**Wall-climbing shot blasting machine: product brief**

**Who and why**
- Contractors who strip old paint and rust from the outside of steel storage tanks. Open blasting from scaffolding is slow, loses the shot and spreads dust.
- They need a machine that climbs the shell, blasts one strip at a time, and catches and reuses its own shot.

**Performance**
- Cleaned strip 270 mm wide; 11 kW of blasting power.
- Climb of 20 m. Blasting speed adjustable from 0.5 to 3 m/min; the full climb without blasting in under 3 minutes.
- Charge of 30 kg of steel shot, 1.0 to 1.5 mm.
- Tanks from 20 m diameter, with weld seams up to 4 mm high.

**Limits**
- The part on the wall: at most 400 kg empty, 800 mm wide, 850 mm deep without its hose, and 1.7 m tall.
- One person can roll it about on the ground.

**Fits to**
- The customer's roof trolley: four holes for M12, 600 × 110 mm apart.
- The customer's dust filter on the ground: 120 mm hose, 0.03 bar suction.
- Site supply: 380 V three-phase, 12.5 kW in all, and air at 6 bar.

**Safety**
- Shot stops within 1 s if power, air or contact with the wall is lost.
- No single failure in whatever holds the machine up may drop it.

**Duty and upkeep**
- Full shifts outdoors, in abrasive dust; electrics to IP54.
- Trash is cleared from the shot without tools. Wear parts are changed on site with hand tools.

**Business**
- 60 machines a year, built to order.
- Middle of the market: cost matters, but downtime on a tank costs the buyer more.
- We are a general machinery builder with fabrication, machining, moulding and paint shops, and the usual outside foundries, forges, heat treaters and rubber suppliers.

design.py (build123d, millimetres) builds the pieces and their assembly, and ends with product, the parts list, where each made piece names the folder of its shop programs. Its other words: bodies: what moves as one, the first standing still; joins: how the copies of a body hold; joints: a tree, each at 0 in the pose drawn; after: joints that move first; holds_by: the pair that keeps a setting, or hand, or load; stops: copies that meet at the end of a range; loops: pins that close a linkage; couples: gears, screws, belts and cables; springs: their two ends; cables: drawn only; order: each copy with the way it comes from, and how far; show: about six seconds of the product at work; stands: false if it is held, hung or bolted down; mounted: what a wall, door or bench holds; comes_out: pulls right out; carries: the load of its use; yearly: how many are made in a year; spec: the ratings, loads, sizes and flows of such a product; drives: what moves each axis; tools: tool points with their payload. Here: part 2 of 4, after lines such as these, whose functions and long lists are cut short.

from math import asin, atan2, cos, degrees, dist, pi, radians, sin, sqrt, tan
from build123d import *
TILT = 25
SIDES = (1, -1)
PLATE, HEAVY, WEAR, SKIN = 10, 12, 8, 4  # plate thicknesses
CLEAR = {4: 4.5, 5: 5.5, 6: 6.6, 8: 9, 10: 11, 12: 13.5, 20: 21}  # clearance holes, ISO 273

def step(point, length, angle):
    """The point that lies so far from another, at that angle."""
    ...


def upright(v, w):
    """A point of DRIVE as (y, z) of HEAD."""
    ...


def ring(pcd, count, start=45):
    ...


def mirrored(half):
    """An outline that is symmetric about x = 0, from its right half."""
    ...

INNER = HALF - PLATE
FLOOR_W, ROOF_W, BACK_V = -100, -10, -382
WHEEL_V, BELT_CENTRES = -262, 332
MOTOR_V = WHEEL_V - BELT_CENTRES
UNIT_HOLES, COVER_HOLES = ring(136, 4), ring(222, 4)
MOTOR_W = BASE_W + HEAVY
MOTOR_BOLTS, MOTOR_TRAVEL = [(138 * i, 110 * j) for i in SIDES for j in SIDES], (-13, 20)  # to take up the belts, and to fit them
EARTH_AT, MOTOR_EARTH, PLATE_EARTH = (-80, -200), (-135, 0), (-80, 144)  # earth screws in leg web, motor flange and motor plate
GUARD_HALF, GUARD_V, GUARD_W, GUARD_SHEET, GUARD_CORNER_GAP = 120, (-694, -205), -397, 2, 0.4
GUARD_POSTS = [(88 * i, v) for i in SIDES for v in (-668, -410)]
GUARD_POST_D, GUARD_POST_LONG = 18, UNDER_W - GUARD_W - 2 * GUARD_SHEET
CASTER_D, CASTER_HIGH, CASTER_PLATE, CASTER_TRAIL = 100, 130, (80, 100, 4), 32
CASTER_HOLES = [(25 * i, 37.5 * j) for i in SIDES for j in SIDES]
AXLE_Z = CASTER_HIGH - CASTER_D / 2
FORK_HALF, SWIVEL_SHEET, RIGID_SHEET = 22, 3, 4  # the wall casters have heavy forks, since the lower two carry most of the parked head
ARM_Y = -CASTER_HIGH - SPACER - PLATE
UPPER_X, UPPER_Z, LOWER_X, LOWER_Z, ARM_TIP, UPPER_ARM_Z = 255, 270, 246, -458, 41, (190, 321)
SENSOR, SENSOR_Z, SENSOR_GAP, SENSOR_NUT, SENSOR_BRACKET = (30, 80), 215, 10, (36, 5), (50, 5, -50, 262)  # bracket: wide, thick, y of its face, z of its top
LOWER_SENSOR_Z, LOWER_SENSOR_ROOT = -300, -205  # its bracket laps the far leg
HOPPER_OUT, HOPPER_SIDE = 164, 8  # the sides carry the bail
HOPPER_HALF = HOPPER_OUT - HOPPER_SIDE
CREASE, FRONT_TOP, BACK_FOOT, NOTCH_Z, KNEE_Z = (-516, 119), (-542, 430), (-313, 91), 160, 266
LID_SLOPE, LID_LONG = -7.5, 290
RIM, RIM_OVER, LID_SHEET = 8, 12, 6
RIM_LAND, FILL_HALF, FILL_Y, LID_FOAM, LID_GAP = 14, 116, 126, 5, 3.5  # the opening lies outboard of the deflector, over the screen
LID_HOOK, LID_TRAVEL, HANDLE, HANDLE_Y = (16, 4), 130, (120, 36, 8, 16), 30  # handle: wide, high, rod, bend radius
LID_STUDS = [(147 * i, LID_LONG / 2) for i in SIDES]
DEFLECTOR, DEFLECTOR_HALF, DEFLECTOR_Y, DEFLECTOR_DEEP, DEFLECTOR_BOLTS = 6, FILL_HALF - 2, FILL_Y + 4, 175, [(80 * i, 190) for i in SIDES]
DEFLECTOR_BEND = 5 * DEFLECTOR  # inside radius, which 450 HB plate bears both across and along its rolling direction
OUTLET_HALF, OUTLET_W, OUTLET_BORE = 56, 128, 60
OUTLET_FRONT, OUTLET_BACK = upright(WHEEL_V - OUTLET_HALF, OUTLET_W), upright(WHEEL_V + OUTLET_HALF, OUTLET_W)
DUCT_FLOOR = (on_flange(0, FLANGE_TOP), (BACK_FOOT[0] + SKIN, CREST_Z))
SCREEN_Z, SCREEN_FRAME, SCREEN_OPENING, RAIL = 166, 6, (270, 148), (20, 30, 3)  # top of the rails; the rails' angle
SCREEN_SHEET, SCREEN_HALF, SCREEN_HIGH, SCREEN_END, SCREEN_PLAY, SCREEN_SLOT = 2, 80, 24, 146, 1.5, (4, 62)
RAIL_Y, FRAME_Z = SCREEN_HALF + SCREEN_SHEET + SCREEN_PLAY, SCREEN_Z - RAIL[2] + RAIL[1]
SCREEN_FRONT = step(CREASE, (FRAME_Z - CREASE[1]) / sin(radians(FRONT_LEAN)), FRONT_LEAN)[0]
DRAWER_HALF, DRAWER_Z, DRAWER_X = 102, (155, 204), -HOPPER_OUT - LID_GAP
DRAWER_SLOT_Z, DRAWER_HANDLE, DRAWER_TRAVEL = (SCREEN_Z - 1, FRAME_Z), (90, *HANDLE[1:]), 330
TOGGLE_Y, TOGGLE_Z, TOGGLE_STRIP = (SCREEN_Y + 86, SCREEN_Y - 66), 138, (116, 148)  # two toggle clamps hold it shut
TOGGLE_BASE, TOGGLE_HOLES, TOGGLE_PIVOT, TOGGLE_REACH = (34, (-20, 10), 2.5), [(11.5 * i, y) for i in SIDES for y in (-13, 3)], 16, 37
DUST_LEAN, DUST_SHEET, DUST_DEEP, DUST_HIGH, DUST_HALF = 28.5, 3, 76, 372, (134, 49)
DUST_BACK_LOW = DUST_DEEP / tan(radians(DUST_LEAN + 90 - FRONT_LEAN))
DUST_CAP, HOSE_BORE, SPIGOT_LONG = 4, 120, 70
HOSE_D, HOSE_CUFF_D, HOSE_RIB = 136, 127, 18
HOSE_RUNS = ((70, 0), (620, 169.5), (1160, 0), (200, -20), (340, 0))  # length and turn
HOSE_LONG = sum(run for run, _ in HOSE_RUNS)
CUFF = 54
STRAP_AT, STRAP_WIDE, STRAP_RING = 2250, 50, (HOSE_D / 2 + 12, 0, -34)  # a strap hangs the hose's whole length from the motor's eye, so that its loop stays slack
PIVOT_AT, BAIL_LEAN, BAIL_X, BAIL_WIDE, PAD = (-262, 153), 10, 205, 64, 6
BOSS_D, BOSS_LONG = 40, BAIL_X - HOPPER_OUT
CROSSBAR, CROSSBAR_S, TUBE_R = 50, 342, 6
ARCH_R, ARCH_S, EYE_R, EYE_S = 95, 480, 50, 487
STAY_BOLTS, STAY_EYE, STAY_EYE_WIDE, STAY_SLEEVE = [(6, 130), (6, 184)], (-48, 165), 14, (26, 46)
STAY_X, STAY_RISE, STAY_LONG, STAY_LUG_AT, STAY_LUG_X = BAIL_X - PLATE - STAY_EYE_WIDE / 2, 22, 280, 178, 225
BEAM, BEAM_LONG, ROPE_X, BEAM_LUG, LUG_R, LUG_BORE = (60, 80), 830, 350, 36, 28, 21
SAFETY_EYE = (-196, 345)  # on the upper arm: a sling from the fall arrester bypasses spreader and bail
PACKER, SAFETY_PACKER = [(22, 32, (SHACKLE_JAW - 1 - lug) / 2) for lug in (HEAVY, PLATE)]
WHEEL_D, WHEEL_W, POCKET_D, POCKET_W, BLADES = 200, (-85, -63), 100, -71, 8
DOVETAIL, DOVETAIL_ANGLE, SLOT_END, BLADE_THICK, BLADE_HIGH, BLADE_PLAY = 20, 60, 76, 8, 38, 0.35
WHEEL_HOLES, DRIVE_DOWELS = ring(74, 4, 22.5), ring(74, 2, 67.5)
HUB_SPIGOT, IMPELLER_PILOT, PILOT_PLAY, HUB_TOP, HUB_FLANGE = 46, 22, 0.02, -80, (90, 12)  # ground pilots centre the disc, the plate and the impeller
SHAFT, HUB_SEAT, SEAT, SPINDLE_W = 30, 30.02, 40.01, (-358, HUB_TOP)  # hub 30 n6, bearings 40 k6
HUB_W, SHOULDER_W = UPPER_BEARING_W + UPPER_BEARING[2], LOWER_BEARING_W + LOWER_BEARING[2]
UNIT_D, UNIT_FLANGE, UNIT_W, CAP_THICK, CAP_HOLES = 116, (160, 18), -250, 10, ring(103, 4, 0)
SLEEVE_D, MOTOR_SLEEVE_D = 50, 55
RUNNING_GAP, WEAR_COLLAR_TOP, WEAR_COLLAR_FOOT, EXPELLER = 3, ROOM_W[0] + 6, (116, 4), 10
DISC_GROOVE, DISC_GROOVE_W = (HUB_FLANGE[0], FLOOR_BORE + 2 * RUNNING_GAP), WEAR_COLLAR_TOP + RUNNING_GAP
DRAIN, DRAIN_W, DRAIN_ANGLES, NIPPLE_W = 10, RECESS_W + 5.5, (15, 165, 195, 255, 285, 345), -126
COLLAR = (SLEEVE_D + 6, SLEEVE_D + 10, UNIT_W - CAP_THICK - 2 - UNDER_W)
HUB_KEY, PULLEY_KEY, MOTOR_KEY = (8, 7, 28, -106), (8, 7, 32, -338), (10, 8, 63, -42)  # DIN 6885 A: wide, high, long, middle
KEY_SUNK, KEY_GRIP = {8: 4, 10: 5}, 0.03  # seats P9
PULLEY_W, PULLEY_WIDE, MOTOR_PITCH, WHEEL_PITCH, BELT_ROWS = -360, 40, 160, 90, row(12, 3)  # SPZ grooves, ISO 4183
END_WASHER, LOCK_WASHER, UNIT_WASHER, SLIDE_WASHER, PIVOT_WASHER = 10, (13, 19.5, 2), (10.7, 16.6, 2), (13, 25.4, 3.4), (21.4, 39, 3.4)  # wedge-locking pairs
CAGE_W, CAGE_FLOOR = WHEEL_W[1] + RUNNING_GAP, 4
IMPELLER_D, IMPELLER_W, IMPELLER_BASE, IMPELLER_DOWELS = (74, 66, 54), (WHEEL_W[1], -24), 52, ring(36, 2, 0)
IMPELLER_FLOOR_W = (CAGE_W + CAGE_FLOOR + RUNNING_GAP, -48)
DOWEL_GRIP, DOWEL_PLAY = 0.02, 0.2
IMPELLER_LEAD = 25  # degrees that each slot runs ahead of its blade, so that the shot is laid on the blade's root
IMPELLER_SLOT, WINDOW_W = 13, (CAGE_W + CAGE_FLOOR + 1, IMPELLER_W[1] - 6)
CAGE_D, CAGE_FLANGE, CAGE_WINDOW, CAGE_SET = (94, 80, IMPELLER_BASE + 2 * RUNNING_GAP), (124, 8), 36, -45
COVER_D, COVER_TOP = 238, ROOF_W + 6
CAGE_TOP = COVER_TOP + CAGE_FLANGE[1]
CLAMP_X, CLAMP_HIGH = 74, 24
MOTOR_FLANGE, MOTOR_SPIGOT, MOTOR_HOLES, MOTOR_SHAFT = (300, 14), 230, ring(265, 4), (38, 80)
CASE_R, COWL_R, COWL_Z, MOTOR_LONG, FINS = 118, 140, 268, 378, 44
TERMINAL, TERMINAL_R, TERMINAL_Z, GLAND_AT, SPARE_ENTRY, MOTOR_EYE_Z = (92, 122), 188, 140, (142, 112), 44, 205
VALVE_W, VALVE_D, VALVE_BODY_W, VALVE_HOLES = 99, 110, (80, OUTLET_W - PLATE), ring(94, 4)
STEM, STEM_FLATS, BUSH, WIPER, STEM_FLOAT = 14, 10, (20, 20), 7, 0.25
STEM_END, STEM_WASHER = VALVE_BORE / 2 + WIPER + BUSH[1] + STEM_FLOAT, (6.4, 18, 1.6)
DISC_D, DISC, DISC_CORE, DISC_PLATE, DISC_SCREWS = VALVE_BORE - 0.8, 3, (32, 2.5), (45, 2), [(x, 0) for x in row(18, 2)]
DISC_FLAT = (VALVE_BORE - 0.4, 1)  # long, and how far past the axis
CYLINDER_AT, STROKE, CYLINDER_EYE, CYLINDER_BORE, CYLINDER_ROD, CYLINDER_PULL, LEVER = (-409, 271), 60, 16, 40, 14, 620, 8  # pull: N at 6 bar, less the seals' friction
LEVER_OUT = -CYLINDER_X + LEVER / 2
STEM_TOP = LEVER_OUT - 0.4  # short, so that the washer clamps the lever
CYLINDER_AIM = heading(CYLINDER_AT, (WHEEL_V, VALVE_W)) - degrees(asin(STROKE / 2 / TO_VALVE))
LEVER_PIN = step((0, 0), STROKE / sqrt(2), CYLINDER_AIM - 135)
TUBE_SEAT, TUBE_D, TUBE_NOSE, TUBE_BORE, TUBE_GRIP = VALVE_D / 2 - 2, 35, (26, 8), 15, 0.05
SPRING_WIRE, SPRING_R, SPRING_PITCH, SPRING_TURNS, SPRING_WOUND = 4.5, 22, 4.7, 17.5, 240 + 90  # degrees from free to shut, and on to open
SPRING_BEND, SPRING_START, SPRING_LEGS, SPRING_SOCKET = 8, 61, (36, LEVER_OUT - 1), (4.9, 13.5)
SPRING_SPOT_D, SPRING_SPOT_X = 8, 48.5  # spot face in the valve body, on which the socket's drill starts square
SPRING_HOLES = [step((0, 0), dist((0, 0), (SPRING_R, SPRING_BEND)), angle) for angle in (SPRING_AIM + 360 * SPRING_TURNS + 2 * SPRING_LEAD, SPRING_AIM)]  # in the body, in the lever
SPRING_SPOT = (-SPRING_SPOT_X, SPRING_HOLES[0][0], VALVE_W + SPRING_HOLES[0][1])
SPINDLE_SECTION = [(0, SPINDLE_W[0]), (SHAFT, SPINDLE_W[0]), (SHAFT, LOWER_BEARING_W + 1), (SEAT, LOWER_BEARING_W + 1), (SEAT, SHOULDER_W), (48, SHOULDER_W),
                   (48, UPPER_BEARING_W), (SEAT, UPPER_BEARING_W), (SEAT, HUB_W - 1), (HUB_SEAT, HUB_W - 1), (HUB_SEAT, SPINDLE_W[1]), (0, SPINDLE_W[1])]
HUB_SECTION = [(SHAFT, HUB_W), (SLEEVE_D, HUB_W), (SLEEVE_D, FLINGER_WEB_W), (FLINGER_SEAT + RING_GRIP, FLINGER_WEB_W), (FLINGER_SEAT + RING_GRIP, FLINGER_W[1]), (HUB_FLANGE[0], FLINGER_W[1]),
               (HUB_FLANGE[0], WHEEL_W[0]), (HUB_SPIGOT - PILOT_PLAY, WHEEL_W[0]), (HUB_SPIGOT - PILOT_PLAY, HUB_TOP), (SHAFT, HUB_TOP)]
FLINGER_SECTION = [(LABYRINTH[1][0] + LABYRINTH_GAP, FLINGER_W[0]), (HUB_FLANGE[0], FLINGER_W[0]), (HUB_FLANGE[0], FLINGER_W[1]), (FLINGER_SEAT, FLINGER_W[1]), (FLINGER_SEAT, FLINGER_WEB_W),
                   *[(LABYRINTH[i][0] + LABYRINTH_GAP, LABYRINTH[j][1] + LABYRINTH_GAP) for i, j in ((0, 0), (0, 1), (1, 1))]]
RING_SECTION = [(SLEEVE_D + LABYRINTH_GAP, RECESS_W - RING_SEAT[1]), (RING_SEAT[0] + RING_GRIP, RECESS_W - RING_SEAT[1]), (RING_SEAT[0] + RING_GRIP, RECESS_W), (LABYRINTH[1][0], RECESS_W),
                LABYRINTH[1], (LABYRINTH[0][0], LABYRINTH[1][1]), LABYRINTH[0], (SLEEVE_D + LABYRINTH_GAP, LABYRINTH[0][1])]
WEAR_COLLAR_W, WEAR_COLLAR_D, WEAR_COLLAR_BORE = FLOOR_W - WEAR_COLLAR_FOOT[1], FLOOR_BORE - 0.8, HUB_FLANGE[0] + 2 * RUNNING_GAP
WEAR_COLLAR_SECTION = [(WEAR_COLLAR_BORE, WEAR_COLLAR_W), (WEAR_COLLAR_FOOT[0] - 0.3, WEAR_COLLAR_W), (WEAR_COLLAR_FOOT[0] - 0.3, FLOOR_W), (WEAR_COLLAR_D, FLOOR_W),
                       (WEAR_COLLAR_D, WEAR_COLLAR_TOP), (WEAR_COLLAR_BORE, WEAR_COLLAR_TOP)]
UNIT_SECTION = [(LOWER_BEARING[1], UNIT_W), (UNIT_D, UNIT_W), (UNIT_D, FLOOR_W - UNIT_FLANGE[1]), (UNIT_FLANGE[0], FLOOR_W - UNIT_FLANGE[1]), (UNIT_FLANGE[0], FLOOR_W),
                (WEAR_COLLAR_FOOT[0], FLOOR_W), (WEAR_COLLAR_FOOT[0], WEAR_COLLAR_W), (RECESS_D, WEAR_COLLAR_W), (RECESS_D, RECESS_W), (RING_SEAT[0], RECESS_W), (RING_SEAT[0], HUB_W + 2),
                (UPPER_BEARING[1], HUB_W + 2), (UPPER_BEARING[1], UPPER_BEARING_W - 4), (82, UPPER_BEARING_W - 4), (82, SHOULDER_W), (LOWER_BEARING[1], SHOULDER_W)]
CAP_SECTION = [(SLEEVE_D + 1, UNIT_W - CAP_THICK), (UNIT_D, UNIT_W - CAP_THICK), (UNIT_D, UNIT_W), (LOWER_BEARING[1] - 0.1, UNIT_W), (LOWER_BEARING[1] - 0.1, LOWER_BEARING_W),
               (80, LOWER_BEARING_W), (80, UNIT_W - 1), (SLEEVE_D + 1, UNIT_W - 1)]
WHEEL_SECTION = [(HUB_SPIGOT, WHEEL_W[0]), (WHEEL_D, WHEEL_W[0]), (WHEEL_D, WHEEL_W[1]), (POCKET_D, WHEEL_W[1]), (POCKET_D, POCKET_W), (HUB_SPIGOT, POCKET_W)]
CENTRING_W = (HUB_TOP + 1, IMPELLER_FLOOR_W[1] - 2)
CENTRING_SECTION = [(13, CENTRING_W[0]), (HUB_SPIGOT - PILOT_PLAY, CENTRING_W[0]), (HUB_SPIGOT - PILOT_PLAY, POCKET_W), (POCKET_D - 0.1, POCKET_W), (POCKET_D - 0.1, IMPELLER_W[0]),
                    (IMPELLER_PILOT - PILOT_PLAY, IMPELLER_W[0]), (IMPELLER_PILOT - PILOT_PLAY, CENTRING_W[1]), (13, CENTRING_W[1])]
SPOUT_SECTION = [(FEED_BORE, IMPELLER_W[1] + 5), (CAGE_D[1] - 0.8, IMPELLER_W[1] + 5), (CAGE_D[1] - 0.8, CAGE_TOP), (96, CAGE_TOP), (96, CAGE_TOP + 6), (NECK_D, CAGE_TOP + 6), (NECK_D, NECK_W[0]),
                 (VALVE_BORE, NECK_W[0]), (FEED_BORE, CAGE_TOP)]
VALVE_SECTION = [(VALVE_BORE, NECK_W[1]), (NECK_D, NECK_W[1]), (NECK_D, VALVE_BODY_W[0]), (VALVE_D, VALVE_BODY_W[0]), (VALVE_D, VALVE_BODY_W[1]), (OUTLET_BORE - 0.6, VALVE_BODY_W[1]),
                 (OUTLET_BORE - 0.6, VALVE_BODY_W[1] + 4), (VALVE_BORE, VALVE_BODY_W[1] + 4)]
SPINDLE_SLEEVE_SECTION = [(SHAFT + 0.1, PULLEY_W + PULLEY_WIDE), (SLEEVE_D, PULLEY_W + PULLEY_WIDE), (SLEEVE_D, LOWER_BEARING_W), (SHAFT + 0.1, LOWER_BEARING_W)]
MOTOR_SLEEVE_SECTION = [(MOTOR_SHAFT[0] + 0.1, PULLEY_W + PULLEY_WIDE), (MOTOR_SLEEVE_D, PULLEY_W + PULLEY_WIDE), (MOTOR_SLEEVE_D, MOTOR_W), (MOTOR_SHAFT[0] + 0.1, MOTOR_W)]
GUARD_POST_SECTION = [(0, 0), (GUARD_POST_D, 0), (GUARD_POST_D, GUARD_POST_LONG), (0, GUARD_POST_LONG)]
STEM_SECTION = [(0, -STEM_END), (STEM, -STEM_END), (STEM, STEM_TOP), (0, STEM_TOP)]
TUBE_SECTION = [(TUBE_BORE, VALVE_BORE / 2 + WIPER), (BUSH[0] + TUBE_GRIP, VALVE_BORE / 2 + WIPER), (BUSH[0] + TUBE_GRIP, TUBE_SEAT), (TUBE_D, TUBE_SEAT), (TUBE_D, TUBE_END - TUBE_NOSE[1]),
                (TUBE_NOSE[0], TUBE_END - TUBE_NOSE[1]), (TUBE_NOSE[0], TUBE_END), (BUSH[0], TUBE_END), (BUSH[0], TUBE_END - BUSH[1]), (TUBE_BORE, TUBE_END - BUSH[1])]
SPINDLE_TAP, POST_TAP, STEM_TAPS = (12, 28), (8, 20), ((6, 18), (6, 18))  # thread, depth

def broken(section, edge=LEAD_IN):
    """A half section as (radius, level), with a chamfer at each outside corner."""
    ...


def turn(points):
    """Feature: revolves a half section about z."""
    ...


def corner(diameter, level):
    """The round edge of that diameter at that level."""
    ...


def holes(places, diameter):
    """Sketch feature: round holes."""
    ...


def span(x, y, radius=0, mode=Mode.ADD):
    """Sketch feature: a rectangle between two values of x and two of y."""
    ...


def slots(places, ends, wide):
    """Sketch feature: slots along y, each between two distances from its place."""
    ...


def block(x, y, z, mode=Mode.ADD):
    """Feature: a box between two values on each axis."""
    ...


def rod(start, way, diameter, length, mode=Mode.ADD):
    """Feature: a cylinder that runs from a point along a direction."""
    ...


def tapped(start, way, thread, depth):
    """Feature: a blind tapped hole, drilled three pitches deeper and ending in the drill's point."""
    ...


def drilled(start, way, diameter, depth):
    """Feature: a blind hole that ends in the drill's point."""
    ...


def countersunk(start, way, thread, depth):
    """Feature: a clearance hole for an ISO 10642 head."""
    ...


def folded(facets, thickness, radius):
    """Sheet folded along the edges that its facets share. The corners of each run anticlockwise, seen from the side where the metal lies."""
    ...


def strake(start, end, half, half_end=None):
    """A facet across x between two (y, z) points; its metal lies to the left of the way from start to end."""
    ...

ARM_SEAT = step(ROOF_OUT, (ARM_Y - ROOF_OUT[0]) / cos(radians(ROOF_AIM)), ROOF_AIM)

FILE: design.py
def make_duct_floor():
    with BuildPart() as part:
        block((-HOPPER_HALF, HOPPER_HALF), (0, dist(*DUCT_FLOOR)), (-WEAR, 0))
    return part.part


CHEEK = [(HOPPER_HALF, *CREASE), (OUTLET_HALF, *OUTLET_FRONT), (HOPPER_HALF, *BACK_FOOT)]
GORE = [(OUTLET_HALF, *OUTLET_FRONT), (OUTLET_HALF, *OUTLET_BACK), (HOPPER_HALF, *BACK_FOOT)]


def plane_of(corners, side=1):
    """The plane of a flat facet of the funnel; on the far side the same plate lies turned over."""
    a, b, c = (Vector(x * side, y, z) for x, y, z in corners)
    return Plane(a, b - a, (b - a).cross(c - a)).offset(SKIN * (side - 1) / 2)


def make_funnel_cheek(corners=CHEEK):
    with BuildPart() as part:
        with BuildSketch():
            Polygon(*[tuple(plane_of(corners).to_local_coords(Vector(c)))[:2] for c in corners], align=None)
            fillet(vertices(), 1)
        extrude(amount=SKIN)
    return part.part


def make_funnel_gore():
    return make_funnel_cheek(GORE)


def make_outlet_plate():
    with BuildPart() as part:
        with BuildSketch():
            Rectangle(2 * OUTLET_HALF, 2 * OUTLET_HALF)
            holes([(0, 0)], OUTLET_BORE)
            holes(VALVE_HOLES, 6)
        extrude(amount=-PLATE)
    return part.part


def make_upper_arm():
    with BuildPart() as part:
        with BuildSketch(Plane.XZ):
            span((-UPPER_X - ARM_TIP, UPPER_X + ARM_TIP), UPPER_ARM_Z, 3)
            span((-HOPPER_OUT - 0.5, HOPPER_OUT + 0.5), (0, ARM_SEAT[1]), mode=Mode.SUBTRACT)
            with Locations(SAFETY_EYE):
                SlotCenterPoint((0, -20), (0, 0), 2 * LUG_R)
            holes([SAFETY_EYE], LUG_BORE)
            for side in SIDES:
                with Locations((UPPER_X * side, UPPER_Z)):
                    holes(CASTER_HOLES, CLEAR[8])
                span(sorted((115 * side, HOPPER_HALF * side)), (205, 258), 6, Mode.SUBTRACT)  # lets a socket reach the flange's and the roof liner's screws
        extrude(amount=-PLATE)
    return part.part


def make_sensor_bracket(root=ARM_Y + PLATE):
    wide, thick, face, top = SENSOR_BRACKET
    with BuildPart() as part:
        add(folded([strake((face, SENSOR_Z - wide / 2), (face, top), wide / 2), strake((face, top), (root, top), wide / 2)], thick, 6))
        rod((0, face, SENSOR_Z), (0, -1, 0), SENSOR[0] + 0.6, thick, Mode.SUBTRACT)
    return part.part


def make_lower_sensor_bracket():
    return make_sensor_bracket(LOWER_SENSOR_ROOT)


def lid_outline():
    span((-HOPPER_OUT - RIM_OVER, HOPPER_OUT + RIM_OVER), (-RIM_OVER, LID_LONG + RIM_OVER), 10)


def fill_opening():
    span((-FILL_HALF, FILL_HALF), (RIM_LAND, FILL_Y), 6, Mode.SUBTRACT)


def make_hopper_rim():  # its wide inboard band carries the deflector
    with BuildPart() as part:
        with BuildSketch():
            lid_outline()
            fill_opening()
            holes(LID_STUDS, 10.4)
        extrude(amount=RIM)
        for x, y in DEFLECTOR_BOLTS:
            countersunk((x, y, RIM), (0, 0, -1), 8, RIM)
    return part.part


def make_lid_gasket():
    with BuildPart() as part:
        with BuildSketch():
            lid_outline()
            fill_opening()
            span((-FILL_HALF, FILL_HALF), (FILL_Y + 26, LID_LONG - RIM_LAND), 6, Mode.SUBTRACT)
            holes(LID_STUDS, CLEAR[10])
        extrude(amount=LID_FOAM)
    return part.part


def make_fill_lid():  # it hangs in the hooks of two closed slots; drawn back and aside, it slides open toward the wall and stays on its studs
    aside, back = LID_HOOK
    with BuildPart() as part:
        with BuildSketch():
            lid_outline()
            slots(LID_STUDS, (0, back), CLEAR[10])
            with Locations(*[(x - aside / 2, y + back) for x, y in LID_STUDS]):
                SlotCenterToCenter(aside, CLEAR[10], mode=Mode.SUBTRACT)
            slots([(x - aside, y) for x, y in LID_STUDS], (-LID_TRAVEL, back), CLEAR[10])
        extrude(amount=LID_SHEET)
    return part.part


def make_lid_handle(sizes=HANDLE):
    wide, high, thick, radius = sizes
    with BuildPart() as part:
        with BuildLine(Plane.XZ):
            FilletPolyline((-wide / 2, 0), (-wide / 2, high), (wide / 2, high), (wide / 2, 0), radius=radius)
        with BuildSketch():
            with Locations((-wide / 2, 0)):
                Circle(thick / 2)
        sweep()
    return part.part


def make_deflector():  # stops the shot; air and dust pass under it and rise behind it
    knee = (DEFLECTOR_Y, 0)
    with BuildPart() as part:
        add(folded([strake((DEFLECTOR_Y + 80, 0), knee, DEFLECTOR_HALF), strake(knee, (DEFLECTOR_Y, -DEFLECTOR_DEEP), DEFLECTOR_HALF)], DEFLECTOR, DEFLECTOR_BEND))
        for x, y in DEFLECTOR_BOLTS:
            rod((x, y, 0), (0, 0, -1), CLEAR[8], DEFLECTOR, Mode.SUBTRACT)
    return part.part


def make_deflector_wing():  # shuts the gap between deflector and hopper side
    with BuildPart() as part:
        block((DEFLECTOR_HALF + 1, HOPPER_HALF), (-DEFLECTOR / 2, DEFLECTOR / 2), (-DEFLECTOR_DEEP, 0))
    return part.part


def make_screen_frame():
    with BuildPart() as part:
        with BuildSketch():
            Rectangle(2 * HOPPER_HALF, BACK_FOOT[0] - SCREEN_FRONT)
            RectangleRounded(*SCREEN_OPENING, 8, mode=Mode.SUBTRACT)
        extrude(amount=SCREEN_FRAME)
    return part.part


def make_screen_rail():
    wide, high, wall = RAIL
    with BuildPart() as part:
        with BuildSketch(Plane.YZ):
            Polygon((0, 0), (wide, 0), (wide, wall), (wall, wall), (wall, high), (0, high), align=None)
        extrude(amount=HOPPER_HALF - 1, both=True)
    return part.part


def make_screen():
    low, high, gap = SCREEN_SHEET, SCREEN_HIGH, 0.4
    end = [(SCREEN_END, gap - SCREEN_HALF, low), (SCREEN_END, SCREEN_HALF - gap, low), (SCREEN_END, SCREEN_HALF - gap, high), (SCREEN_END, gap - SCREEN_HALF, high)]
    floor = [(DRAWER_X, SCREEN_HALF, low), (SCREEN_END, SCREEN_HALF, low), (SCREEN_END, -SCREEN_HALF, low), (DRAWER_X, -SCREEN_HALF, low)]
    side = [(SCREEN_END - gap, SCREEN_HALF, low), (DRAWER_X, SCREEN_HALF, low), (DRAWER_X, SCREEN_HALF, high), (SCREEN_END - gap, SCREEN_HALF, high)]
    with BuildPart() as part:
        add(folded([floor, end, side, [(x, -y, z) for x, y, z in reversed(side)]], SCREEN_SHEET, 2.5))
        with BuildSketch():
            with GridLocations(7, SCREEN_SLOT[1] + 6, 38, 2):
                SlotOverall(SCREEN_SLOT[1], SCREEN_SLOT[0], rotation=90)
        extrude(amount=SCREEN_SHEET, mode=Mode.SUBTRACT)
    return part.part


def make_drawer_front():
    with BuildPart() as part:
        with BuildSketch(Plane.YZ):
            span((-DRAWER_HALF, DRAWER_HALF), DRAWER_Z, 4)
        extrude(amount=-LID_SHEET)
    return part.part


def make_drawer_gasket():
    with BuildPart() as part:
        with BuildSketch(Plane.YZ):
            span((-DRAWER_HALF, DRAWER_HALF), DRAWER_Z, 4)
            span((-RAIL_Y - 1, RAIL_Y + 1), (DRAWER_SLOT_Z[0] - 1, DRAWER_SLOT_Z[1]), 2, Mode.SUBTRACT)
        extrude(amount=LID_FOAM)
    return part.part


def make_drawer_handle():
    return make_lid_handle(DRAWER_HANDLE)


def dust_half(z):
    return DUST_HALF[0] + (DUST_HALF[1] - DUST_HALF[0]) * z / DUST_HIGH


def make_dust_duct():
    top = DUST_HIGH - 0.7
    near = [(dust_half(0), 0, 0), (dust_half(DUST_BACK_LOW), DUST_DEEP, DUST_BACK_LOW), (dust_half(top), DUST_DEEP, top), (dust_half(top), 0, top)]
    with BuildPart() as part:
        add(folded([strake((0, 0), (0, top), dust_half(0), dust_half(top)), near, [(-x, y, z) for x, y, z in reversed(near)]], DUST_SHEET, 4))
    return part.part


def make_dust_duct_back():
    with BuildPart() as part:
        with BuildSketch(Plane.XZ):
            Polygon(*mirrored([(dust_half(z), z) for z in (DUST_BACK_LOW, DUST_HIGH)]), align=None)
        extrude(amount=DUST_SHEET)
    return part.part


def make_dust_cap():
    with BuildPart() as part:
        with BuildSketch():
            Circle(HOSE_D / 2 + 2)
            RectangleRounded(2 * DUST_HALF[1] - 4, DUST_DEEP - 8, 12, mode=Mode.SUBTRACT)
        extrude(amount=-DUST_CAP)
    return part.part


def make_hose_spigot():  # for a 120 hose
    with BuildPart() as part:
        with BuildSketch():
            Circle(HOSE_BORE / 2)
            Circle(HOSE_BORE / 2 - 3, mode=Mode.SUBTRACT)
        extrude(amount=SPIGOT_LONG)
    return part.part


def make_cylinder_lug():  # its strip under the drawer carries the toggle clamps
    eye, aim = upright(*CYLINDER_AT), CYLINDER_AIM + TILT + 90
    top = step(eye, (sum(TOGGLE_STRIP) / 2 - eye[1]) / sin(radians(aim)), aim)
    with BuildPart() as part:
        with BuildSketch(Plane.YZ):
            span((TOGGLE_Y[1] - 19, TOGGLE_Y[0] + 19), TOGGLE_STRIP, 4)
            SlotCenterPoint(tuple((a + b) / 2 for a, b in zip(eye, top)), top, 26)
            holes([eye], 10)
            holes([(middle + x, TOGGLE_Z + y) for middle in TOGGLE_Y for x, y in TOGGLE_HOLES], 5)
        extrude(amount=-WEAR)
    return part.part


# ================================================================ bail, stays and spreader
def make_pivot_boss():
    with BuildPart() as part:
        with BuildSketch():
            Circle(BOSS_D / 2)
            holes([(0, 0)], 20)
        extrude(amount=BOSS_LONG)
    return part.part


def make_bail_upright():
    with BuildPart() as part:
        with BuildSketch(Plane.YZ):
            span((-BAIL_WIDE / 2, BAIL_WIDE / 2), (-30, CROSSBAR_S + HEAVY))
            fillet(vertices().group_by(Axis.Y)[-1].sort_by(Axis.X)[-1], 14)
            fillet(vertices().group_by(Axis.Y)[0], 8)
            holes([(0, 0)], CLEAR[20])
            holes(STAY_BOLTS, CLEAR[10])
        extrude(amount=PLATE / 2, both=True)
    return part.part


def make_pivot_pad():
    with BuildPart() as part:
        with BuildSketch(Plane.YZ):
            Polygon(*mirrored([(24, -38), (37, -25), (37, 62), (20, 86)]), align=None)
            holes([(0, 0)], CLEAR[20])
        extrude(amount=PAD / 2, both=True)
    return part.part


def make_crossbar():
    with BuildPart() as part:
        block((-BAIL_X, BAIL_X), (-CROSSBAR / 2, CROSSBAR / 2), (0, HEAVY))
    return part.part


def make_eye_plate():
    foot = CROSSBAR_S + HEAVY
    with BuildPart() as part:
        with BuildSketch(Plane.XZ):
            with Locations((0, ARCH_S)):
                Circle(ARCH_R)
            Polygon(*mirrored([(BAIL_X, foot), (BAIL_X, foot + 44), (ARCH_R - 35, foot + 60)]), align=None)
            fillet([p for p in vertices() if abs(p.X) < ARCH_R and foot < p.Y < ARCH_S], 70)
            holes([(0, EYE_S)], 2 * EYE_R)
        extrude(amount=HEAVY / 2, both=True)
    return part.part


def make_stay_bracket():
    with BuildPart() as part:
        with BuildSketch(Plane.YZ):
            Polygon((26, 112), (26, 202), (-20, 202), (-66, 180), (-66, 148), (-20, 112), align=None)
            fillet(vertices(), 8)
            holes(STAY_BOLTS, 10)
            holes([STAY_EYE], CLEAR[12])
        extrude(amount=PLATE / 2, both=True)
    return part.part


def make_stay_lug():
    with BuildPart() as part:
        with BuildSketch():
            span((HOPPER_OUT - STAY_X, STAY_LUG_X - STAY_X), (-22, 22))
            fillet(vertices().group_by(Axis.X)[-1], 6)
            holes([(0, 0)], 16)
        extrude(amount=PLATE / 2, both=True)
    return part.part


def make_lug_gusset():
    with BuildPart() as part:
        with BuildSketch(Plane.XZ):
            Polygon((0, 0), (0, -78), (22, -78), (STAY_LUG_X - HOPPER_OUT, -25), (STAY_LUG_X - HOPPER_OUT, 0), align=None)
            fillet([p for p in vertices() if p.X > 0 and p.Y < 0], 24)
        extrude(amount=PAD / 2, both=True)
    return part.part


def make_spreader_beam():
    with BuildPart() as part:
        with BuildSketch(Plane.YZ):
            RectangleRounded(*BEAM, TUBE_R)
            RectangleRounded(BEAM[0] - 2 * SKIN, BEAM[1] - 2 * SKIN, TUBE_R - SKIN, mode=Mode.SUBTRACT)
        extrude(amount=BEAM_LONG / 2, both=True)
    return part.part


def make_beam_cap():
    with BuildPart() as part:
        with BuildSketch(Plane.YZ):
            RectangleRounded(BEAM[0] - 2, BEAM[1] - 2, 5)
            holes([(0, 10 - BEAM[1] / 2)], 6)  # vent and drain
        extrude(amount=SKIN / 2, both=True)
    return part.part


def make_beam_lug():
    with BuildPart() as part:
        with BuildSketch(Plane.XZ):
            with Locations((0, BEAM_LUG)):
                Circle(LUG_R)
            Polygon(*mirrored([(34, 0), (27, BEAM_LUG + 5)]), align=None)
            holes([(0, BEAM_LUG)], LUG_BORE)
        extrude(amount=HEAVY / 2, both=True)
    return part.part


def make_shackle_packer():  # keeps the lug in the middle of the jaw
    return make_tube(*PACKER)


def make_safety_packer():  # the same, for the eye in the upper arm
    return make_tube(*SAFETY_PACKER)


# ================================================================ spindle unit and wheel
def keyseat(key, diameter):
    """Feature: the seat of a key in a shaft along z, on its +x side."""
    wide, _, long, middle = key
    with BuildSketch(Plane.YZ.offset(diameter / 2 - KEY_SUNK[wide])) as seat:
        with Locations((0, middle)):
            SlotOverall(long, wide - KEY_GRIP, rotation=90)
    extrude(seat.sketch, amount=wide, mode=Mode.SUBTRACT)


def keyway_to(key, diameter):
    return diameter / 2 - KEY_SUNK[key[0]] + key[1] + 0.3


def keyway(key, diameter, ends):
    """Feature: the keyway through a hub, on its +x side."""
    block((0, keyway_to(key, diameter)), (-key[0] / 2, key[0] / 2), ends, Mode.SUBTRACT)


def make_spindle():
    with BuildPart() as part:
        turn(broken(SPINDLE_SECTION))
        keyseat(HUB_KEY, SHAFT)
        keyseat(PULLEY_KEY, SHAFT)
        tapped((0, 0, SPINDLE_W[0]), (0, 0, 1), *SPINDLE_TAP)
        tapped((0, 0, SPINDLE_W[1]), (0, 0, -1), *SPINDLE_TAP)
    return part.part

def make_hub():
    with BuildPart() as part:
        turn(broken(HUB_SECTION))
        keyway(HUB_KEY, SHAFT, (HUB_W, HUB_TOP))
        for x, y in WHEEL_HOLES:
            rod((x, y, HUB_W), (0, 0, 1), 8, HUB_TOP - HUB_W, Mode.SUBTRACT)
    return part.part


def make_flinger():
    with BuildPart() as part:
        turn(broken(FLINGER_SECTION))
    return part.part


def make_labyrinth_ring():
    with BuildPart() as part:
        turn(broken(RING_SECTION))
    return part.part


def make_wear_collar():  # it centres the unit in the housing's floor, which clamps its foot
    with BuildPart() as part:
        turn(broken(WEAR_COLLAR_SECTION))
        fillet(corner(WEAR_COLLAR_D, FLOOR_W), 0.5)
    return part.part


CAP_TAP = (6, 14)


def make_bearing_housing():
    with BuildPart() as part:
        turn(broken(UNIT_SECTION))
        for x, y in UNIT_HOLES:
            rod((x, y, FLOOR_W), (0, 0, -1), CLEAR[10], UNIT_FLANGE[1], Mode.SUBTRACT)
        for x, y in CAP_HOLES:
            tapped((x, y, UNIT_W), (0, 0, 1), *CAP_TAP)
        for angle in DRAIN_ANGLES:
            rod((0, 0, DRAIN_W), step((0, 0), 1, angle), DRAIN, UNIT_FLANGE[0], Mode.SUBTRACT)
        rod((0, 0, NIPPLE_W), (0, 1, 0), 6, UNIT_D, Mode.SUBTRACT)
    return part.part


def make_bearing_cap():
    with BuildPart() as part:
        turn(broken(CAP_SECTION))
        for x, y in CAP_HOLES:
            rod((x, y, UNIT_W), (0, 0, -1), CLEAR[6], CAP_THICK, Mode.SUBTRACT)
    return part.part


def make_spindle_sleeve():
    with BuildPart() as part:
        turn(broken(SPINDLE_SLEEVE_SECTION))
    return part.part


def make_motor_sleeve():
    with BuildPart() as part:
        turn(broken(MOTOR_SLEEVE_SECTION))
        keyway(MOTOR_KEY, MOTOR_SHAFT[0], (PULLEY_W, MOTOR_W))
    return part.part


def make_end_washer():
    with BuildPart() as part:
        with BuildSketch():
            Circle(SLEEVE_D / 2)
            holes([(0, 0)], CLEAR[12])
        extrude(amount=-END_WASHER)
    return part.part


def dovetail(play=0.0):
    """The room of one blade's root: open toward the middle of the wheel, round at its outer end."""
    low, high, foot = POCKET_W + play, WHEEL_W[1] + play, DOVETAIL / 2 - 1.5 * play
    neck = foot - (high - low) / tan(radians(DOVETAIL_ANGLE))
    with BuildPart() as root:
        with BuildSketch(Plane.YZ.offset(SLOT_END)):
            Polygon(*mirrored([(foot, low), (neck, high)]), align=None)
        extrude(amount=-35)
        with Locations((SLOT_END, 0, low)):
            Cone(foot, neck, high - low, align=(Align.CENTER, Align.CENTER, Align.MIN))
    return root.part


def make_wheel_disc():  # balanced to G 6.3 with its hub and centring plate; the blades go in as a set, weighed to 1 g
    root = dovetail()
    with BuildPart() as part:
        turn(broken(WHEEL_SECTION))
        with PolarLocations(0, BLADES):
            add(root, mode=Mode.SUBTRACT)
        with BuildSketch(Plane.XY.offset(WHEEL_W[0])):  # groove for the collar, and a slot between each two blades
            Circle(DISC_GROOVE[1] / 2)
            with PolarLocations(0, BLADES, 180 / BLADES):
                Rectangle(WHEEL_D, EXPELLER, align=(Align.MIN, Align.CENTER))
            Circle(DISC_GROOVE[0] / 2, mode=Mode.SUBTRACT)
        extrude(amount=DISC_GROOVE_W - WHEEL_W[0], mode=Mode.SUBTRACT)
        for x, y in WHEEL_HOLES:  # flush heads: the blades slide in over them
            countersunk((x, y, POCKET_W), (0, 0, -1), 8, POCKET_W - WHEEL_W[0])
        for x, y in DRIVE_DOWELS:
            rod((x, y, POCKET_W), (0, 0, -1), 6 + DOWEL_PLAY, POCKET_W - WHEEL_W[0], Mode.SUBTRACT)
    return part.part


def make_blade():
    root = dovetail(BLADE_PLAY)
    with BuildPart() as part:
        with BuildSketch(Plane.XZ):
            span((POCKET_D / 2 + BLADE_PLAY, WHEEL_D / 2), (WHEEL_W[1] + BLADE_PLAY, WHEEL_W[1] + BLADE_HIGH))
            fillet(vertices().group_by(Axis.Y)[-1], 3)
        extrude(amount=BLADE_THICK / 2, both=True)
        add(root)
        split(bisect_by=Plane.YZ.offset(POCKET_D / 2 + BLADE_PLAY))
    return part.part


def make_centring_plate():
    with BuildPart() as part:
        turn(broken(CENTRING_SECTION))
        with BuildSketch(Plane.XY.offset(CENTRING_W[0])):
            with Locations(*DRIVE_DOWELS, *IMPELLER_DOWELS):
                Circle((6 - DOWEL_GRIP) / 2)
        extrude(amount=IMPELLER_W[0] - CENTRING_W[0], mode=Mode.SUBTRACT)
    return part.part


def make_impeller():  # its ring is wider than its floor, so that the wax die needs no slides
    with BuildPart() as part:
        with BuildSketch(Plane.XY.offset(IMPELLER_FLOOR_W[0])):
            Circle(IMPELLER_D[0] / 2)
            Circle(IMPELLER_D[2] / 2, mode=Mode.SUBTRACT)
            with PolarLocations(IMPELLER_D[1] / 2, BLADES, IMPELLER_LEAD):
                Rectangle(20, IMPELLER_SLOT, mode=Mode.SUBTRACT)
        extrude(amount=IMPELLER_W[1] - IMPELLER_FLOOR_W[0])
        for diameter, level in ((IMPELLER_D[1], IMPELLER_FLOOR_W[0]), (IMPELLER_BASE, IMPELLER_W[0])):  # floor and base
            with BuildSketch(Plane.XY.offset(level)):
                Circle(diameter / 2)
                holes([(0, 0)], IMPELLER_PILOT)
                holes(IMPELLER_DOWELS, 6.8)
            extrude(amount=IMPELLER_FLOOR_W[1] - level)
        fillet(corner(IMPELLER_BASE, IMPELLER_FLOOR_W[0]), 1)
        with BuildSketch(Plane.XY.offset(WINDOW_W[1])):
            Circle(IMPELLER_D[0] / 2)
            holes([(0, 0)], IMPELLER_D[1])
        extrude(amount=IMPELLER_W[1] - WINDOW_W[1])
    return part.part


def cage_window():
    """The room of the opening that the shot leaves through, from the wheel's axis out along x."""
    with BuildPart() as room:
        with BuildSketch(Plane.YZ):
            span((-CAGE_WINDOW / 2, CAGE_WINDOW / 2), WINDOW_W, 2)
        extrude(amount=WHEEL_D / 2)
    return room.part


def make_control_cage():
    opening = cage_window()
    with BuildPart() as part:
        turn(broken([(CAGE_D[2], CAGE_W), (CAGE_D[0], CAGE_W), (CAGE_D[0], COVER_TOP), (CAGE_FLANGE[0], COVER_TOP), (CAGE_FLANGE[0], CAGE_TOP), (CAGE_D[1], CAGE_TOP),
                     (CAGE_D[1], CAGE_W + CAGE_FLOOR), (CAGE_D[2], CAGE_W + CAGE_FLOOR)], 1))
        fillet(corner(CAGE_D[0], COVER_TOP), 0.6)
        fillet(corner(CAGE_D[1], CAGE_W + CAGE_FLOOR), 0.8)
        add(opening, mode=Mode.SUBTRACT)
        with BuildSketch(Plane.XY.offset(CAGE_TOP)):  # setting ticks either side of the window
            with PolarLocations(CAGE_FLANGE[0] / 2 - 6, 7, -45, 105):
                Rectangle(8, 1.5)
        extrude(amount=-0.8, mode=Mode.SUBTRACT)
    return part.part


CLAMP_LONG, CLAMP_WIDE, CLAMP_HEEL = (-22, 20), 30, 10


def make_cage_clamp():
    with BuildPart() as part:
        block(CLAMP_LONG, (-CLAMP_WIDE / 2, CLAMP_WIDE / 2), (0, CLAMP_HIGH))
        block((CLAMP_LONG[0], CLAMP_LONG[1] - CLAMP_HEEL), (-CLAMP_WIDE, CLAMP_WIDE), (0, CAGE_FLANGE[1]), Mode.SUBTRACT)
        rod((0, 0, 0), (0, 0, 1), CLEAR[8], CLAMP_HIGH, Mode.SUBTRACT)
    return part.part


def make_feed_spout():
    with BuildPart() as part:
        turn(broken(SPOUT_SECTION))
    return part.part


# ================================================================ belt drive
def make_motor_plate():
    with BuildPart() as part:
        with BuildSketch():
            RectangleRounded(2 * INNER, 2 * INNER, 25)
            holes([(0, 0)], MOTOR_SPIGOT + 0.6)
            holes([PLATE_EARTH], 6)
            slots(MOTOR_BOLTS, [-v for v in MOTOR_TRAVEL], CLEAR[12])
        extrude(amount=HEAVY)
        for x, y in MOTOR_HOLES:
            countersunk(Vector(x, y).rotate(Axis.Z, 45), (0, 0, 1), 12, HEAVY)
    return part.part


def make_guard_top():
    with BuildPart() as part:
        with BuildSketch():
            span((-GUARD_HALF, GUARD_HALF), GUARD_V, 3)
            holes([(0, WHEEL_V)], COLLAR[0])
            slots([(0, MOTOR_V)], MOTOR_TRAVEL, MOTOR_SLEEVE_D + 9)
            holes(GUARD_POSTS, CLEAR[8])
        extrude(amount=-GUARD_SHEET)
    return part.part


def make_guard_collar():  # covers the spindle between its housing and the guard
    return make_tube(*COLLAR)


def make_guard_pan():
    x, back, front, high, gap = GUARD_HALF - GUARD_SHEET, GUARD_V[0] + GUARD_SHEET, GUARD_V[1] - GUARD_SHEET, GUARD_POST_LONG - 0.5, GUARD_CORNER_GAP
    near = [(x, back + gap, 0), (x, front - gap, 0), (x, front - gap, high), (x, back + gap, high)]
    with BuildPart() as part:
        add(folded([strake((front, 0), (back, 0), x), near, [(-a, b, c) for a, b, c in reversed(near)],
                    strake((back, 0), (back, high), x - gap), strake((front, high), (front, 0), x - gap)], GUARD_SHEET, 2.5))
        with BuildSketch():
            with Locations(*GUARD_POSTS):
                Circle(CLEAR[8] / 2)
        extrude(amount=-GUARD_SHEET, mode=Mode.SUBTRACT)
    return part.part


def make_guard_post():
    with BuildPart() as part:
        turn(broken(GUARD_POST_SECTION))
        tapped((0, 0, 0), (0, 0, 1), *POST_TAP)
        tapped((0, 0, GUARD_POST_LONG), (0, 0, -1), *POST_TAP)
    return part.part


# ================================================================ shot valve
def make_valve_body():
    with BuildPart() as part:
        turn(broken(VALVE_SECTION))
        rod((-VALVE_D, 0, VALVE_W), (1, 0, 0), BUSH[0], 2 * VALVE_D, Mode.SUBTRACT)
        block((-VALVE_D, -TUBE_SEAT), (-VALVE_D, VALVE_D), VALVE_BODY_W, Mode.SUBTRACT)  # seat of the stem tube
        rod(SPRING_SPOT, (-1, 0, 0), SPRING_SPOT_D, VALVE_D / 2 - SPRING_SPOT_X, Mode.SUBTRACT)
        drilled(SPRING_SPOT, (1, 0, 0), *SPRING_SOCKET)
        for x, y in VALVE_HOLES:
            rod((x, y, VALVE_BODY_W[0]), (0, 0, 1), CLEAR[6], VALVE_BODY_W[1] - VALVE_BODY_W[0], Mode.SUBTRACT)
    return part.part


def make_stem_tube():
    with BuildPart() as part:
        turn(broken(TUBE_SECTION))
    return part.part


def make_valve_stem():
    with BuildPart() as part:
        turn(broken(STEM_SECTION))
        block((-STEM, STEM), (-STEM, DISC_FLAT[1]), (-DISC_FLAT[0] / 2, DISC_FLAT[0] / 2), Mode.SUBTRACT)
        for z, _ in DISC_SCREWS:
            rod((0, 0, z), (0, 1, 0), 5, STEM, Mode.SUBTRACT)
        for side in SIDES:
            block((-STEM, STEM), sorted((side * STEM_FLATS / 2, side * STEM)), (LEVER_OUT - LEVER, LEVER_OUT), Mode.SUBTRACT)
        tapped((0, 0, -STEM_END), (0, 0, 1), *STEM_TAPS[0])
        tapped((0, 0, STEM_TOP), (0, 0, -1), *STEM_TAPS[1])
    return part.part


def make_valve_disc():
    with BuildPart() as part:
        with BuildSketch():
            Circle(DISC_D / 2)
            holes([(0, 0)], DISC_CORE[0])
        extrude(amount=DISC / 2, both=True)
    return part.part


def make_disc_plate(sizes=DISC_PLATE):
    with BuildPart() as part:
        with BuildSketch():
            Circle(sizes[0] / 2)
            holes(DISC_SCREWS, CLEAR[5])
        extrude(amount=sizes[1])
    return part.part


def make_disc_core():
    return make_disc_plate(DISC_CORE)


def make_return_spring():  # right-handed, so that it winds tighter as the valve opens; its legs lie along its axis
    coil = Helix(SPRING_PITCH, SPRING_PITCH * SPRING_TURNS, SPRING_R, center=(0, 0, SPRING_START))
    with BuildPart() as part:
        with BuildLine():
            add(coil)
            for end, way, tip in zip((0, 1), (-1, 1), SPRING_LEGS):
                out, along = (coil % end) * way, Vector(0, 0, way)
                reach = SPRING_BEND * tan(radians(out.get_angle(along) / 2))
                bend = TangentArc(coil @ end, coil @ end + (out + along) * reach, tangent=out)
                Line(bend @ 1, ((bend @ 1).X, (bend @ 1).Y, tip))
        with BuildSketch(Plane(coil @ 0, z_dir=coil % 0)):
            Circle(SPRING_WIRE / 2)
        sweep()
    return part.part


def make_valve_lever():
    with BuildPart() as part:
        with BuildSketch(Plane.YZ):
            SlotCenterPoint(tuple((a + b) / 2 for a, b in zip(LEVER_PIN, SPRING_HOLES[1])), LEVER_PIN, 26)
            holes([LEVER_PIN], 10.4)
            holes(SPRING_HOLES[1:], SPRING_SOCKET[0])
            with BuildSketch(mode=Mode.SUBTRACT):
                Circle(STEM / 2 + 0.2)
                Rectangle(STEM_FLATS + 0.4, 2 * STEM, mode=Mode.INTERSECT)
        extrude(amount=LEVER / 2, both=True)
    return part.part


# ================================================================ bought units
def make_motor_case():
    with BuildPart() as part:
        turn([(20.1, -2), (MOTOR_SPIGOT / 2 - 8, -2), (MOTOR_SPIGOT / 2 - 8, -4), (MOTOR_SPIGOT / 2, -4), (MOTOR_SPIGOT / 2, 0), (MOTOR_FLANGE[0] / 2, 0), (MOTOR_FLANGE[0] / 2, MOTOR_FLANGE[1]),
              (CASE_R - 6, MOTOR_FLANGE[1]), (CASE_R - 6, 40), (CASE_R + 8, 46), (CASE_R + 8, 58), (CASE_R, 58), (CASE_R, COWL_Z + 6), (COWL_R - 2, COWL_Z + 6), (COWL_R - 2, COWL_Z + 12),
              (CASE_R - 10, COWL_Z + 30), (45, COWL_Z + 44), (20.1, COWL_Z + 44), (20.1, COWL_Z + 18), (100, COWL_Z + 10), (100, 245), (61, 245), (61, 75), (100, 75), (100, 34), (20.1, 30)])
        rod((0, 0, -4), (0, 0, 1), 64, 8, Mode.SUBTRACT)
        with BuildSketch(Plane.XZ) as rib:
            Polygon((CASE_R - 2, 58), (COWL_R - 10, 58), (COWL_R - 2, 75), (COWL_R - 2, COWL_Z - 2), (CASE_R - 2, COWL_Z - 2), align=None)
        fin = extrude(rib.sketch, amount=2.2, both=True, mode=Mode.PRIVATE)
        with PolarLocations(0, FINS):
            add(fin)
        for grow, ends in ((0, (CASE_R - 12, TERMINAL_R - 24)), (3, (TERMINAL_R - 24, TERMINAL_R))):  # terminal box and its lid
            with BuildSketch(Plane.YZ.offset(ends[0])):
                with Locations((0, TERMINAL_Z)):
                    RectangleRounded(TERMINAL[0] + 2 * grow, TERMINAL[1] + 2 * grow, 12 + grow)
            extrude(amount=ends[1] - ends[0])
        chamfer(faces().sort_by(Axis.X)[-1].edges(), 6)
        for y, z in [(i * (TERMINAL[0] / 2 - 13), TERMINAL_Z + j * (TERMINAL[1] / 2 - 13)) for i in SIDES for j in SIDES]:
            rod((TERMINAL_R, y, z), (1, 0, 0), 9, 3)
        block((CASE_R + 4, TERMINAL_R - 6), (6 - TERMINAL[0] / 2, TERMINAL[0] / 2 - 6), (TERMINAL_Z - TERMINAL[1] / 2 + 6, TERMINAL_Z + TERMINAL[1] / 2 - 6), Mode.SUBTRACT)
        block((CASE_R, CASE_R + 22), (-30, 30), (TERMINAL_Z - 18, TERMINAL_Z + 18))  # terminal board
        with BuildSketch(Plane.XZ.offset(TERMINAL[0] / 2)):  # boss of the two cable entries
            with Locations((GLAND_AT[0], GLAND_AT[1] + SPARE_ENTRY / 2)):
                SlotCenterToCenter(SPARE_ENTRY, 42, rotation=90)
        extrude(amount=4)
        with BuildSketch(Plane.XZ.offset(TERMINAL[0] / 2)):  # blanking plug
            with Locations((GLAND_AT[0], GLAND_AT[1] + SPARE_ENTRY)):
                Circle(17)
                Circle(10, mode=Mode.SUBTRACT)
        extrude(amount=10)
        with BuildSketch(Plane.XZ.offset(TERMINAL[0] / 2)):  # M32 gland
            with Locations(GLAND_AT):
                RegularPolygon(20, 6, rotation=30)
        extrude(amount=10)
        rod((GLAND_AT[0], -TERMINAL[0] / 2, GLAND_AT[1]), (0, -1, 0), 32, 24)
        rod((GLAND_AT[0], -20, GLAND_AT[1]), (0, -1, 0), 21, 60, Mode.SUBTRACT)
        eye = Plane((0, 0, MOTOR_EYE_Z), z_dir=(1, -1, 0))  # lifting eye
        rod(eye.origin + eye.z_dir * (CASE_R - 4), eye.z_dir, 34, 30)
        with Locations(Plane(eye.origin + eye.z_dir * (CASE_R + 46), z_dir=(1, 1, 0))):
            Torus(21, 6)
        for x, y in MOTOR_HOLES:
            rod((x, y, 0), (0, 0, 1), 15, MOTOR_FLANGE[1], Mode.SUBTRACT)
        rod((*MOTOR_EARTH, 0), (0, 0, 1), 6, MOTOR_FLANGE[1], Mode.SUBTRACT)
    return part.part


def make_motor_cowl():
    with BuildPart() as part:
        with BuildSketch(Plane.XZ):
            Polygon((COWL_R - 2, COWL_Z), (COWL_R, COWL_Z), (COWL_R, MOTOR_LONG - 32), (COWL_R - 22, MOTOR_LONG), (0, MOTOR_LONG), (0, MOTOR_LONG - 2), (COWL_R - 23, MOTOR_LONG - 2),
                    (COWL_R - 2, MOTOR_LONG - 32.5), align=None)
            fillet([p for p in vertices() if p.X > 0 and p.Y > COWL_Z], 14)
        revolve(axis=Axis.Z)
        with BuildSketch(Plane.XY.offset(MOTOR_LONG)):  # air grille
            for radius in (40, 54, 68, 82, 96):
                Circle(140 - radius)
                Circle(132 - radius, mode=Mode.SUBTRACT)
            with PolarLocations(60, 6):
                Rectangle(120, 7, mode=Mode.SUBTRACT)
        extrude(amount=-2, mode=Mode.SUBTRACT)
        for x, y in ring(2 * COWL_R - 2, 4, 0):  # heads of its screws
            rod((x, y, COWL_Z + 9), (x, y, 0), 10, 4)
    return part.part


def make_rating_plate():
    with BuildPart() as part:
        with BuildSketch():
            RectangleRounded(40, 88, 2)
        extrude(amount=1)
    return part.part


def make_motor_rotor():
    with BuildPart() as part:
        turn([(0, -MOTOR_SHAFT[1]), (MOTOR_SHAFT[0] / 2 - 1, -MOTOR_SHAFT[1]), (MOTOR_SHAFT[0] / 2, 1 - MOTOR_SHAFT[1]), (MOTOR_SHAFT[0] / 2, 0), (26, 0), (26, 3.8), (20, 3.8), (20, 31),
              (25, 31), (25, 75), (60, 75), (60, 245), (25, 245), (25, COWL_Z + 17), (20, COWL_Z + 17), (20, COWL_Z + 50), (115, COWL_Z + 46), (115, COWL_Z + 50), (30, COWL_Z + 58), (30, COWL_Z + 85), (0, COWL_Z + 85)])
        with Locations((0, 0, COWL_Z + 72)):  # fan
            with PolarLocations(70, 7):
                Box(86, 3, 44)
        keyseat(MOTOR_KEY, MOTOR_SHAFT[0])
        tapped((0, 0, -MOTOR_SHAFT[1]), (0, 0, 1), *SPINDLE_TAP)
    return part.part


def groove(pitch, level):
    """Half section of an SPZ groove: 8.5 wide on the pitch circle, 38 degrees."""
    return [(pitch / 2 + r, level + side * (4.25 + r * tan(radians(19)))) for r, side in ((2, -1), (-9, -1), (-9, 1), (2, 1))]


def make_pulley(pitch, bore, key):
    with BuildPart() as part:
        turn([(bore / 2 + 0.015, 0), (pitch / 2 + 2, 0), *[p for z in BELT_ROWS for p in groove(pitch, PULLEY_WIDE / 2 + z)], (pitch / 2 + 2, PULLEY_WIDE), (bore / 2 + 0.015, PULLEY_WIDE)])
        if pitch > 120:
            turn_out = [(36, 0), (pitch / 2 - 16, 0), (pitch / 2 - 18, 13), (38, 13)]
            with BuildSketch(Plane.XZ):
                Polygon(*turn_out, align=None)
                Polygon(*[(r, PULLEY_WIDE - z) for r, z in turn_out], align=None)
            revolve(axis=Axis.Z, mode=Mode.SUBTRACT)
        keyway(key, bore, (0, PULLEY_WIDE))
    return part.part


def make_belt():
    lean = degrees(asin((MOTOR_PITCH - WHEEL_PITCH) / 2 / BELT_CENTRES))

    def loop(out):
        small, large = WHEEL_PITCH / 2 + out, MOTOR_PITCH / 2 + out
        a, b = step((0, 0), small, lean), step((0, -BELT_CENTRES), large, lean)
        with BuildSketch() as inside:
            with BuildLine():
                ThreePointArc(a, (0, small), (-a[0], a[1]))
                Line((-a[0], a[1]), (-b[0], b[1]))
                ThreePointArc((-b[0], b[1]), (0, -BELT_CENTRES - large), b)
                Line(b, a)
            make_face()
        return inside.face()

    with BuildPart() as part:
        with BuildSketch(Plane(step((0, 0), WHEEL_PITCH / 2, lean), x_dir=step((0, 0), 1, lean), z_dir=step((0, 0), 1, lean - 90))):
            Polygon(*[(r, side * (4.25 + r * tan(radians(19)))) for r, side in ((2, -1), (2, 1), (-6, 1), (-6, -1))], align=None)
        sweep(path=loop(0).outer_wire())
    return part.part


def make_key(key):
    wide, high, long, _ = key
    with BuildPart() as part:
        with BuildSketch(Plane.YZ):
            SlotOverall(long - 0.2, wide, rotation=90)
        extrude(amount=high)
    return part.part


def make_bearing_ring(bearing, outer):
    bore, outside, wide = bearing
    part_at = (bore + outside) / 2 - 10
    with BuildPart() as part:
        turn(broken([(part_at + 0.2, 0), (outside, 0), (outside, wide), (part_at + 0.2, wide)] if outer else [(bore, 0), (part_at, 0), (part_at, wide), (bore, wide)], 1))
        with Locations((0, 0, wide / 2)):  # the balls, and their groove in the outer ring
            Torus(part_at / 2 + 3, wide / 3 + 0.04 * outer, mode=Mode.SUBTRACT if outer else Mode.ADD)
    return part.part


def make_tube(bore, outside, long):
    with BuildPart() as part:
        turn([(bore / 2, 0), (outside / 2, 0), (outside / 2, long), (bore / 2, long)])
    return part.part


def make_grease_nipple():
    with BuildPart() as part:
        hexagon(7, 3)
        turn([(0, -5.5), (3, -5.5), (3, 0), (2.4, 0), (2.4, 6), (3.25, 7), (3.25, 8), (2, 10), (0, 10)])
    return part.part


def make_grommet(bore, hole, long):
    with BuildPart() as part:
        turn([(bore / 2, -long), (hole / 2 + 0.2, -long), (hole / 2 + 0.2, 0), (hole / 2 + 1.8, 0), (hole / 2 + 1.8, 2), (bore / 2, 2)])
    return part.part


LUG_THICK, LUG_END = 1.2, (22, 0, 3)


def make_earth_lug():
    with BuildPart() as part:
        with BuildSketch():
            SlotCenterPoint((3, 0), (6, 0), 11)
            holes([(0, 0)], 6.4)
        extrude(amount=LUG_THICK)
        rod(LUG_END, (-1, 0, 0), 5.6, 12)
    return part.part


def make_hose_clamp(bore):
    with BuildPart() as part:
        Cylinder(bore / 2 + 0.8, 12)
        block((bore / 2, bore / 2 + 11), (-11, 11), (-6, 6))
        rod((bore / 2 + 6, 11, 0), (0, 1, 0), 8, 7)
        Cylinder(bore / 2, 12, mode=Mode.SUBTRACT)
    return part.part


def along_hose(length):
    """The cross section of the dust hose so far from its cuff, in HOSE."""
    at, aim = (0, 0), 90
    for run, bend in HOSE_RUNS:
        part = max(min(length, run), 0)
        swing = bend * part / run
        at = step(at, 2 * run / radians(bend) * sin(radians(swing / 2)) if bend else part, aim + swing / 2)
        aim, length = aim + swing, length - run
    return Plane((0, *at), x_dir=(1, 0, 0), z_dir=(0, *step((0, 0), 1, aim)))


def make_dust_hose():
    ribs = int((HOSE_LONG - 2 * CUFF) / HOSE_RIB)
    valleys = [CUFF + HOSE_RIB * k for k in range(ribs + 1)]
    ends = (6, valleys[-1] + CUFF)

    def hoop(at, d=HOSE_CUFF_D):
        return Wire.make_circle(d / 2, along_hose(at))

    bore = [hoop(at, HOSE_BORE - 1) for at in (ends[0], SPIGOT_LONG, *valleys[2:-1:2], ends[1])]  # it stretches over the spigot
    bands = [[hoop(at), hoop(at + HOSE_RIB / 2, HOSE_D), hoop(at + HOSE_RIB)] for at in valleys[:-1]]
    bands += [[hoop(ends[0]), hoop(valleys[0])], [hoop(valleys[-1]), hoop(ends[1])], *zip(bore, bore[1:])]
    skin = [face for band in bands for face in Shell.make_loft(band).faces()]
    with BuildPart() as part:
        add(Solid(Shell([*skin, *[Face(hoop(at), [hoop(at, HOSE_BORE - 1)]) for at in ends]])), clean=False)
    return part.part


def make_hose_strap():
    with BuildPart() as part:
        Cylinder(HOSE_D / 2 + 2, STRAP_WIDE)
        block((HOSE_D / 2, STRAP_RING[0] + 7), (-12, 12), (-STRAP_WIDE / 2, 0))
        with Locations(Plane(STRAP_RING, z_dir=(1, 0, 0))):
            Torus(20, 4)
        Cylinder(HOSE_D / 2 - 1, STRAP_WIDE, mode=Mode.SUBTRACT)
    return part.part


def caster_plate():
    with BuildSketch() as plate:
        RectangleRounded(*CASTER_PLATE[:2], 8)
        holes(CASTER_HOLES, CLEAR[8])
    extrude(plate.sketch, amount=CASTER_PLATE[2])

def caster_legs(top, trail, sheet):
    with BuildSketch(Plane.YZ) as leg:
        with Locations((trail, AXLE_Z)):
            Circle(13)
        Polygon((-24, top), (24, top), (24 + trail / 2, top + 22), (trail + 13, AXLE_Z), (trail - 12, AXLE_Z + 4), (-24 + trail / 4, top + 32), align=None)
    extrude(leg.sketch, amount=FORK_HALF, both=True)
    block((sheet - FORK_HALF, FORK_HALF - sheet), (-60, 80), (top + sheet, CASTER_HIGH), Mode.SUBTRACT)
    rod((-30, trail, AXLE_Z), (1, 0, 0), 10, 62)
    for side in SIDES:
        with BuildSketch(Plane.YZ.offset(FORK_HALF * side)) as head:
            with Locations((trail, AXLE_Z)):
                RegularPolygon(8, 6, major_radius=False)
        extrude(head.sketch, amount=7 * side)
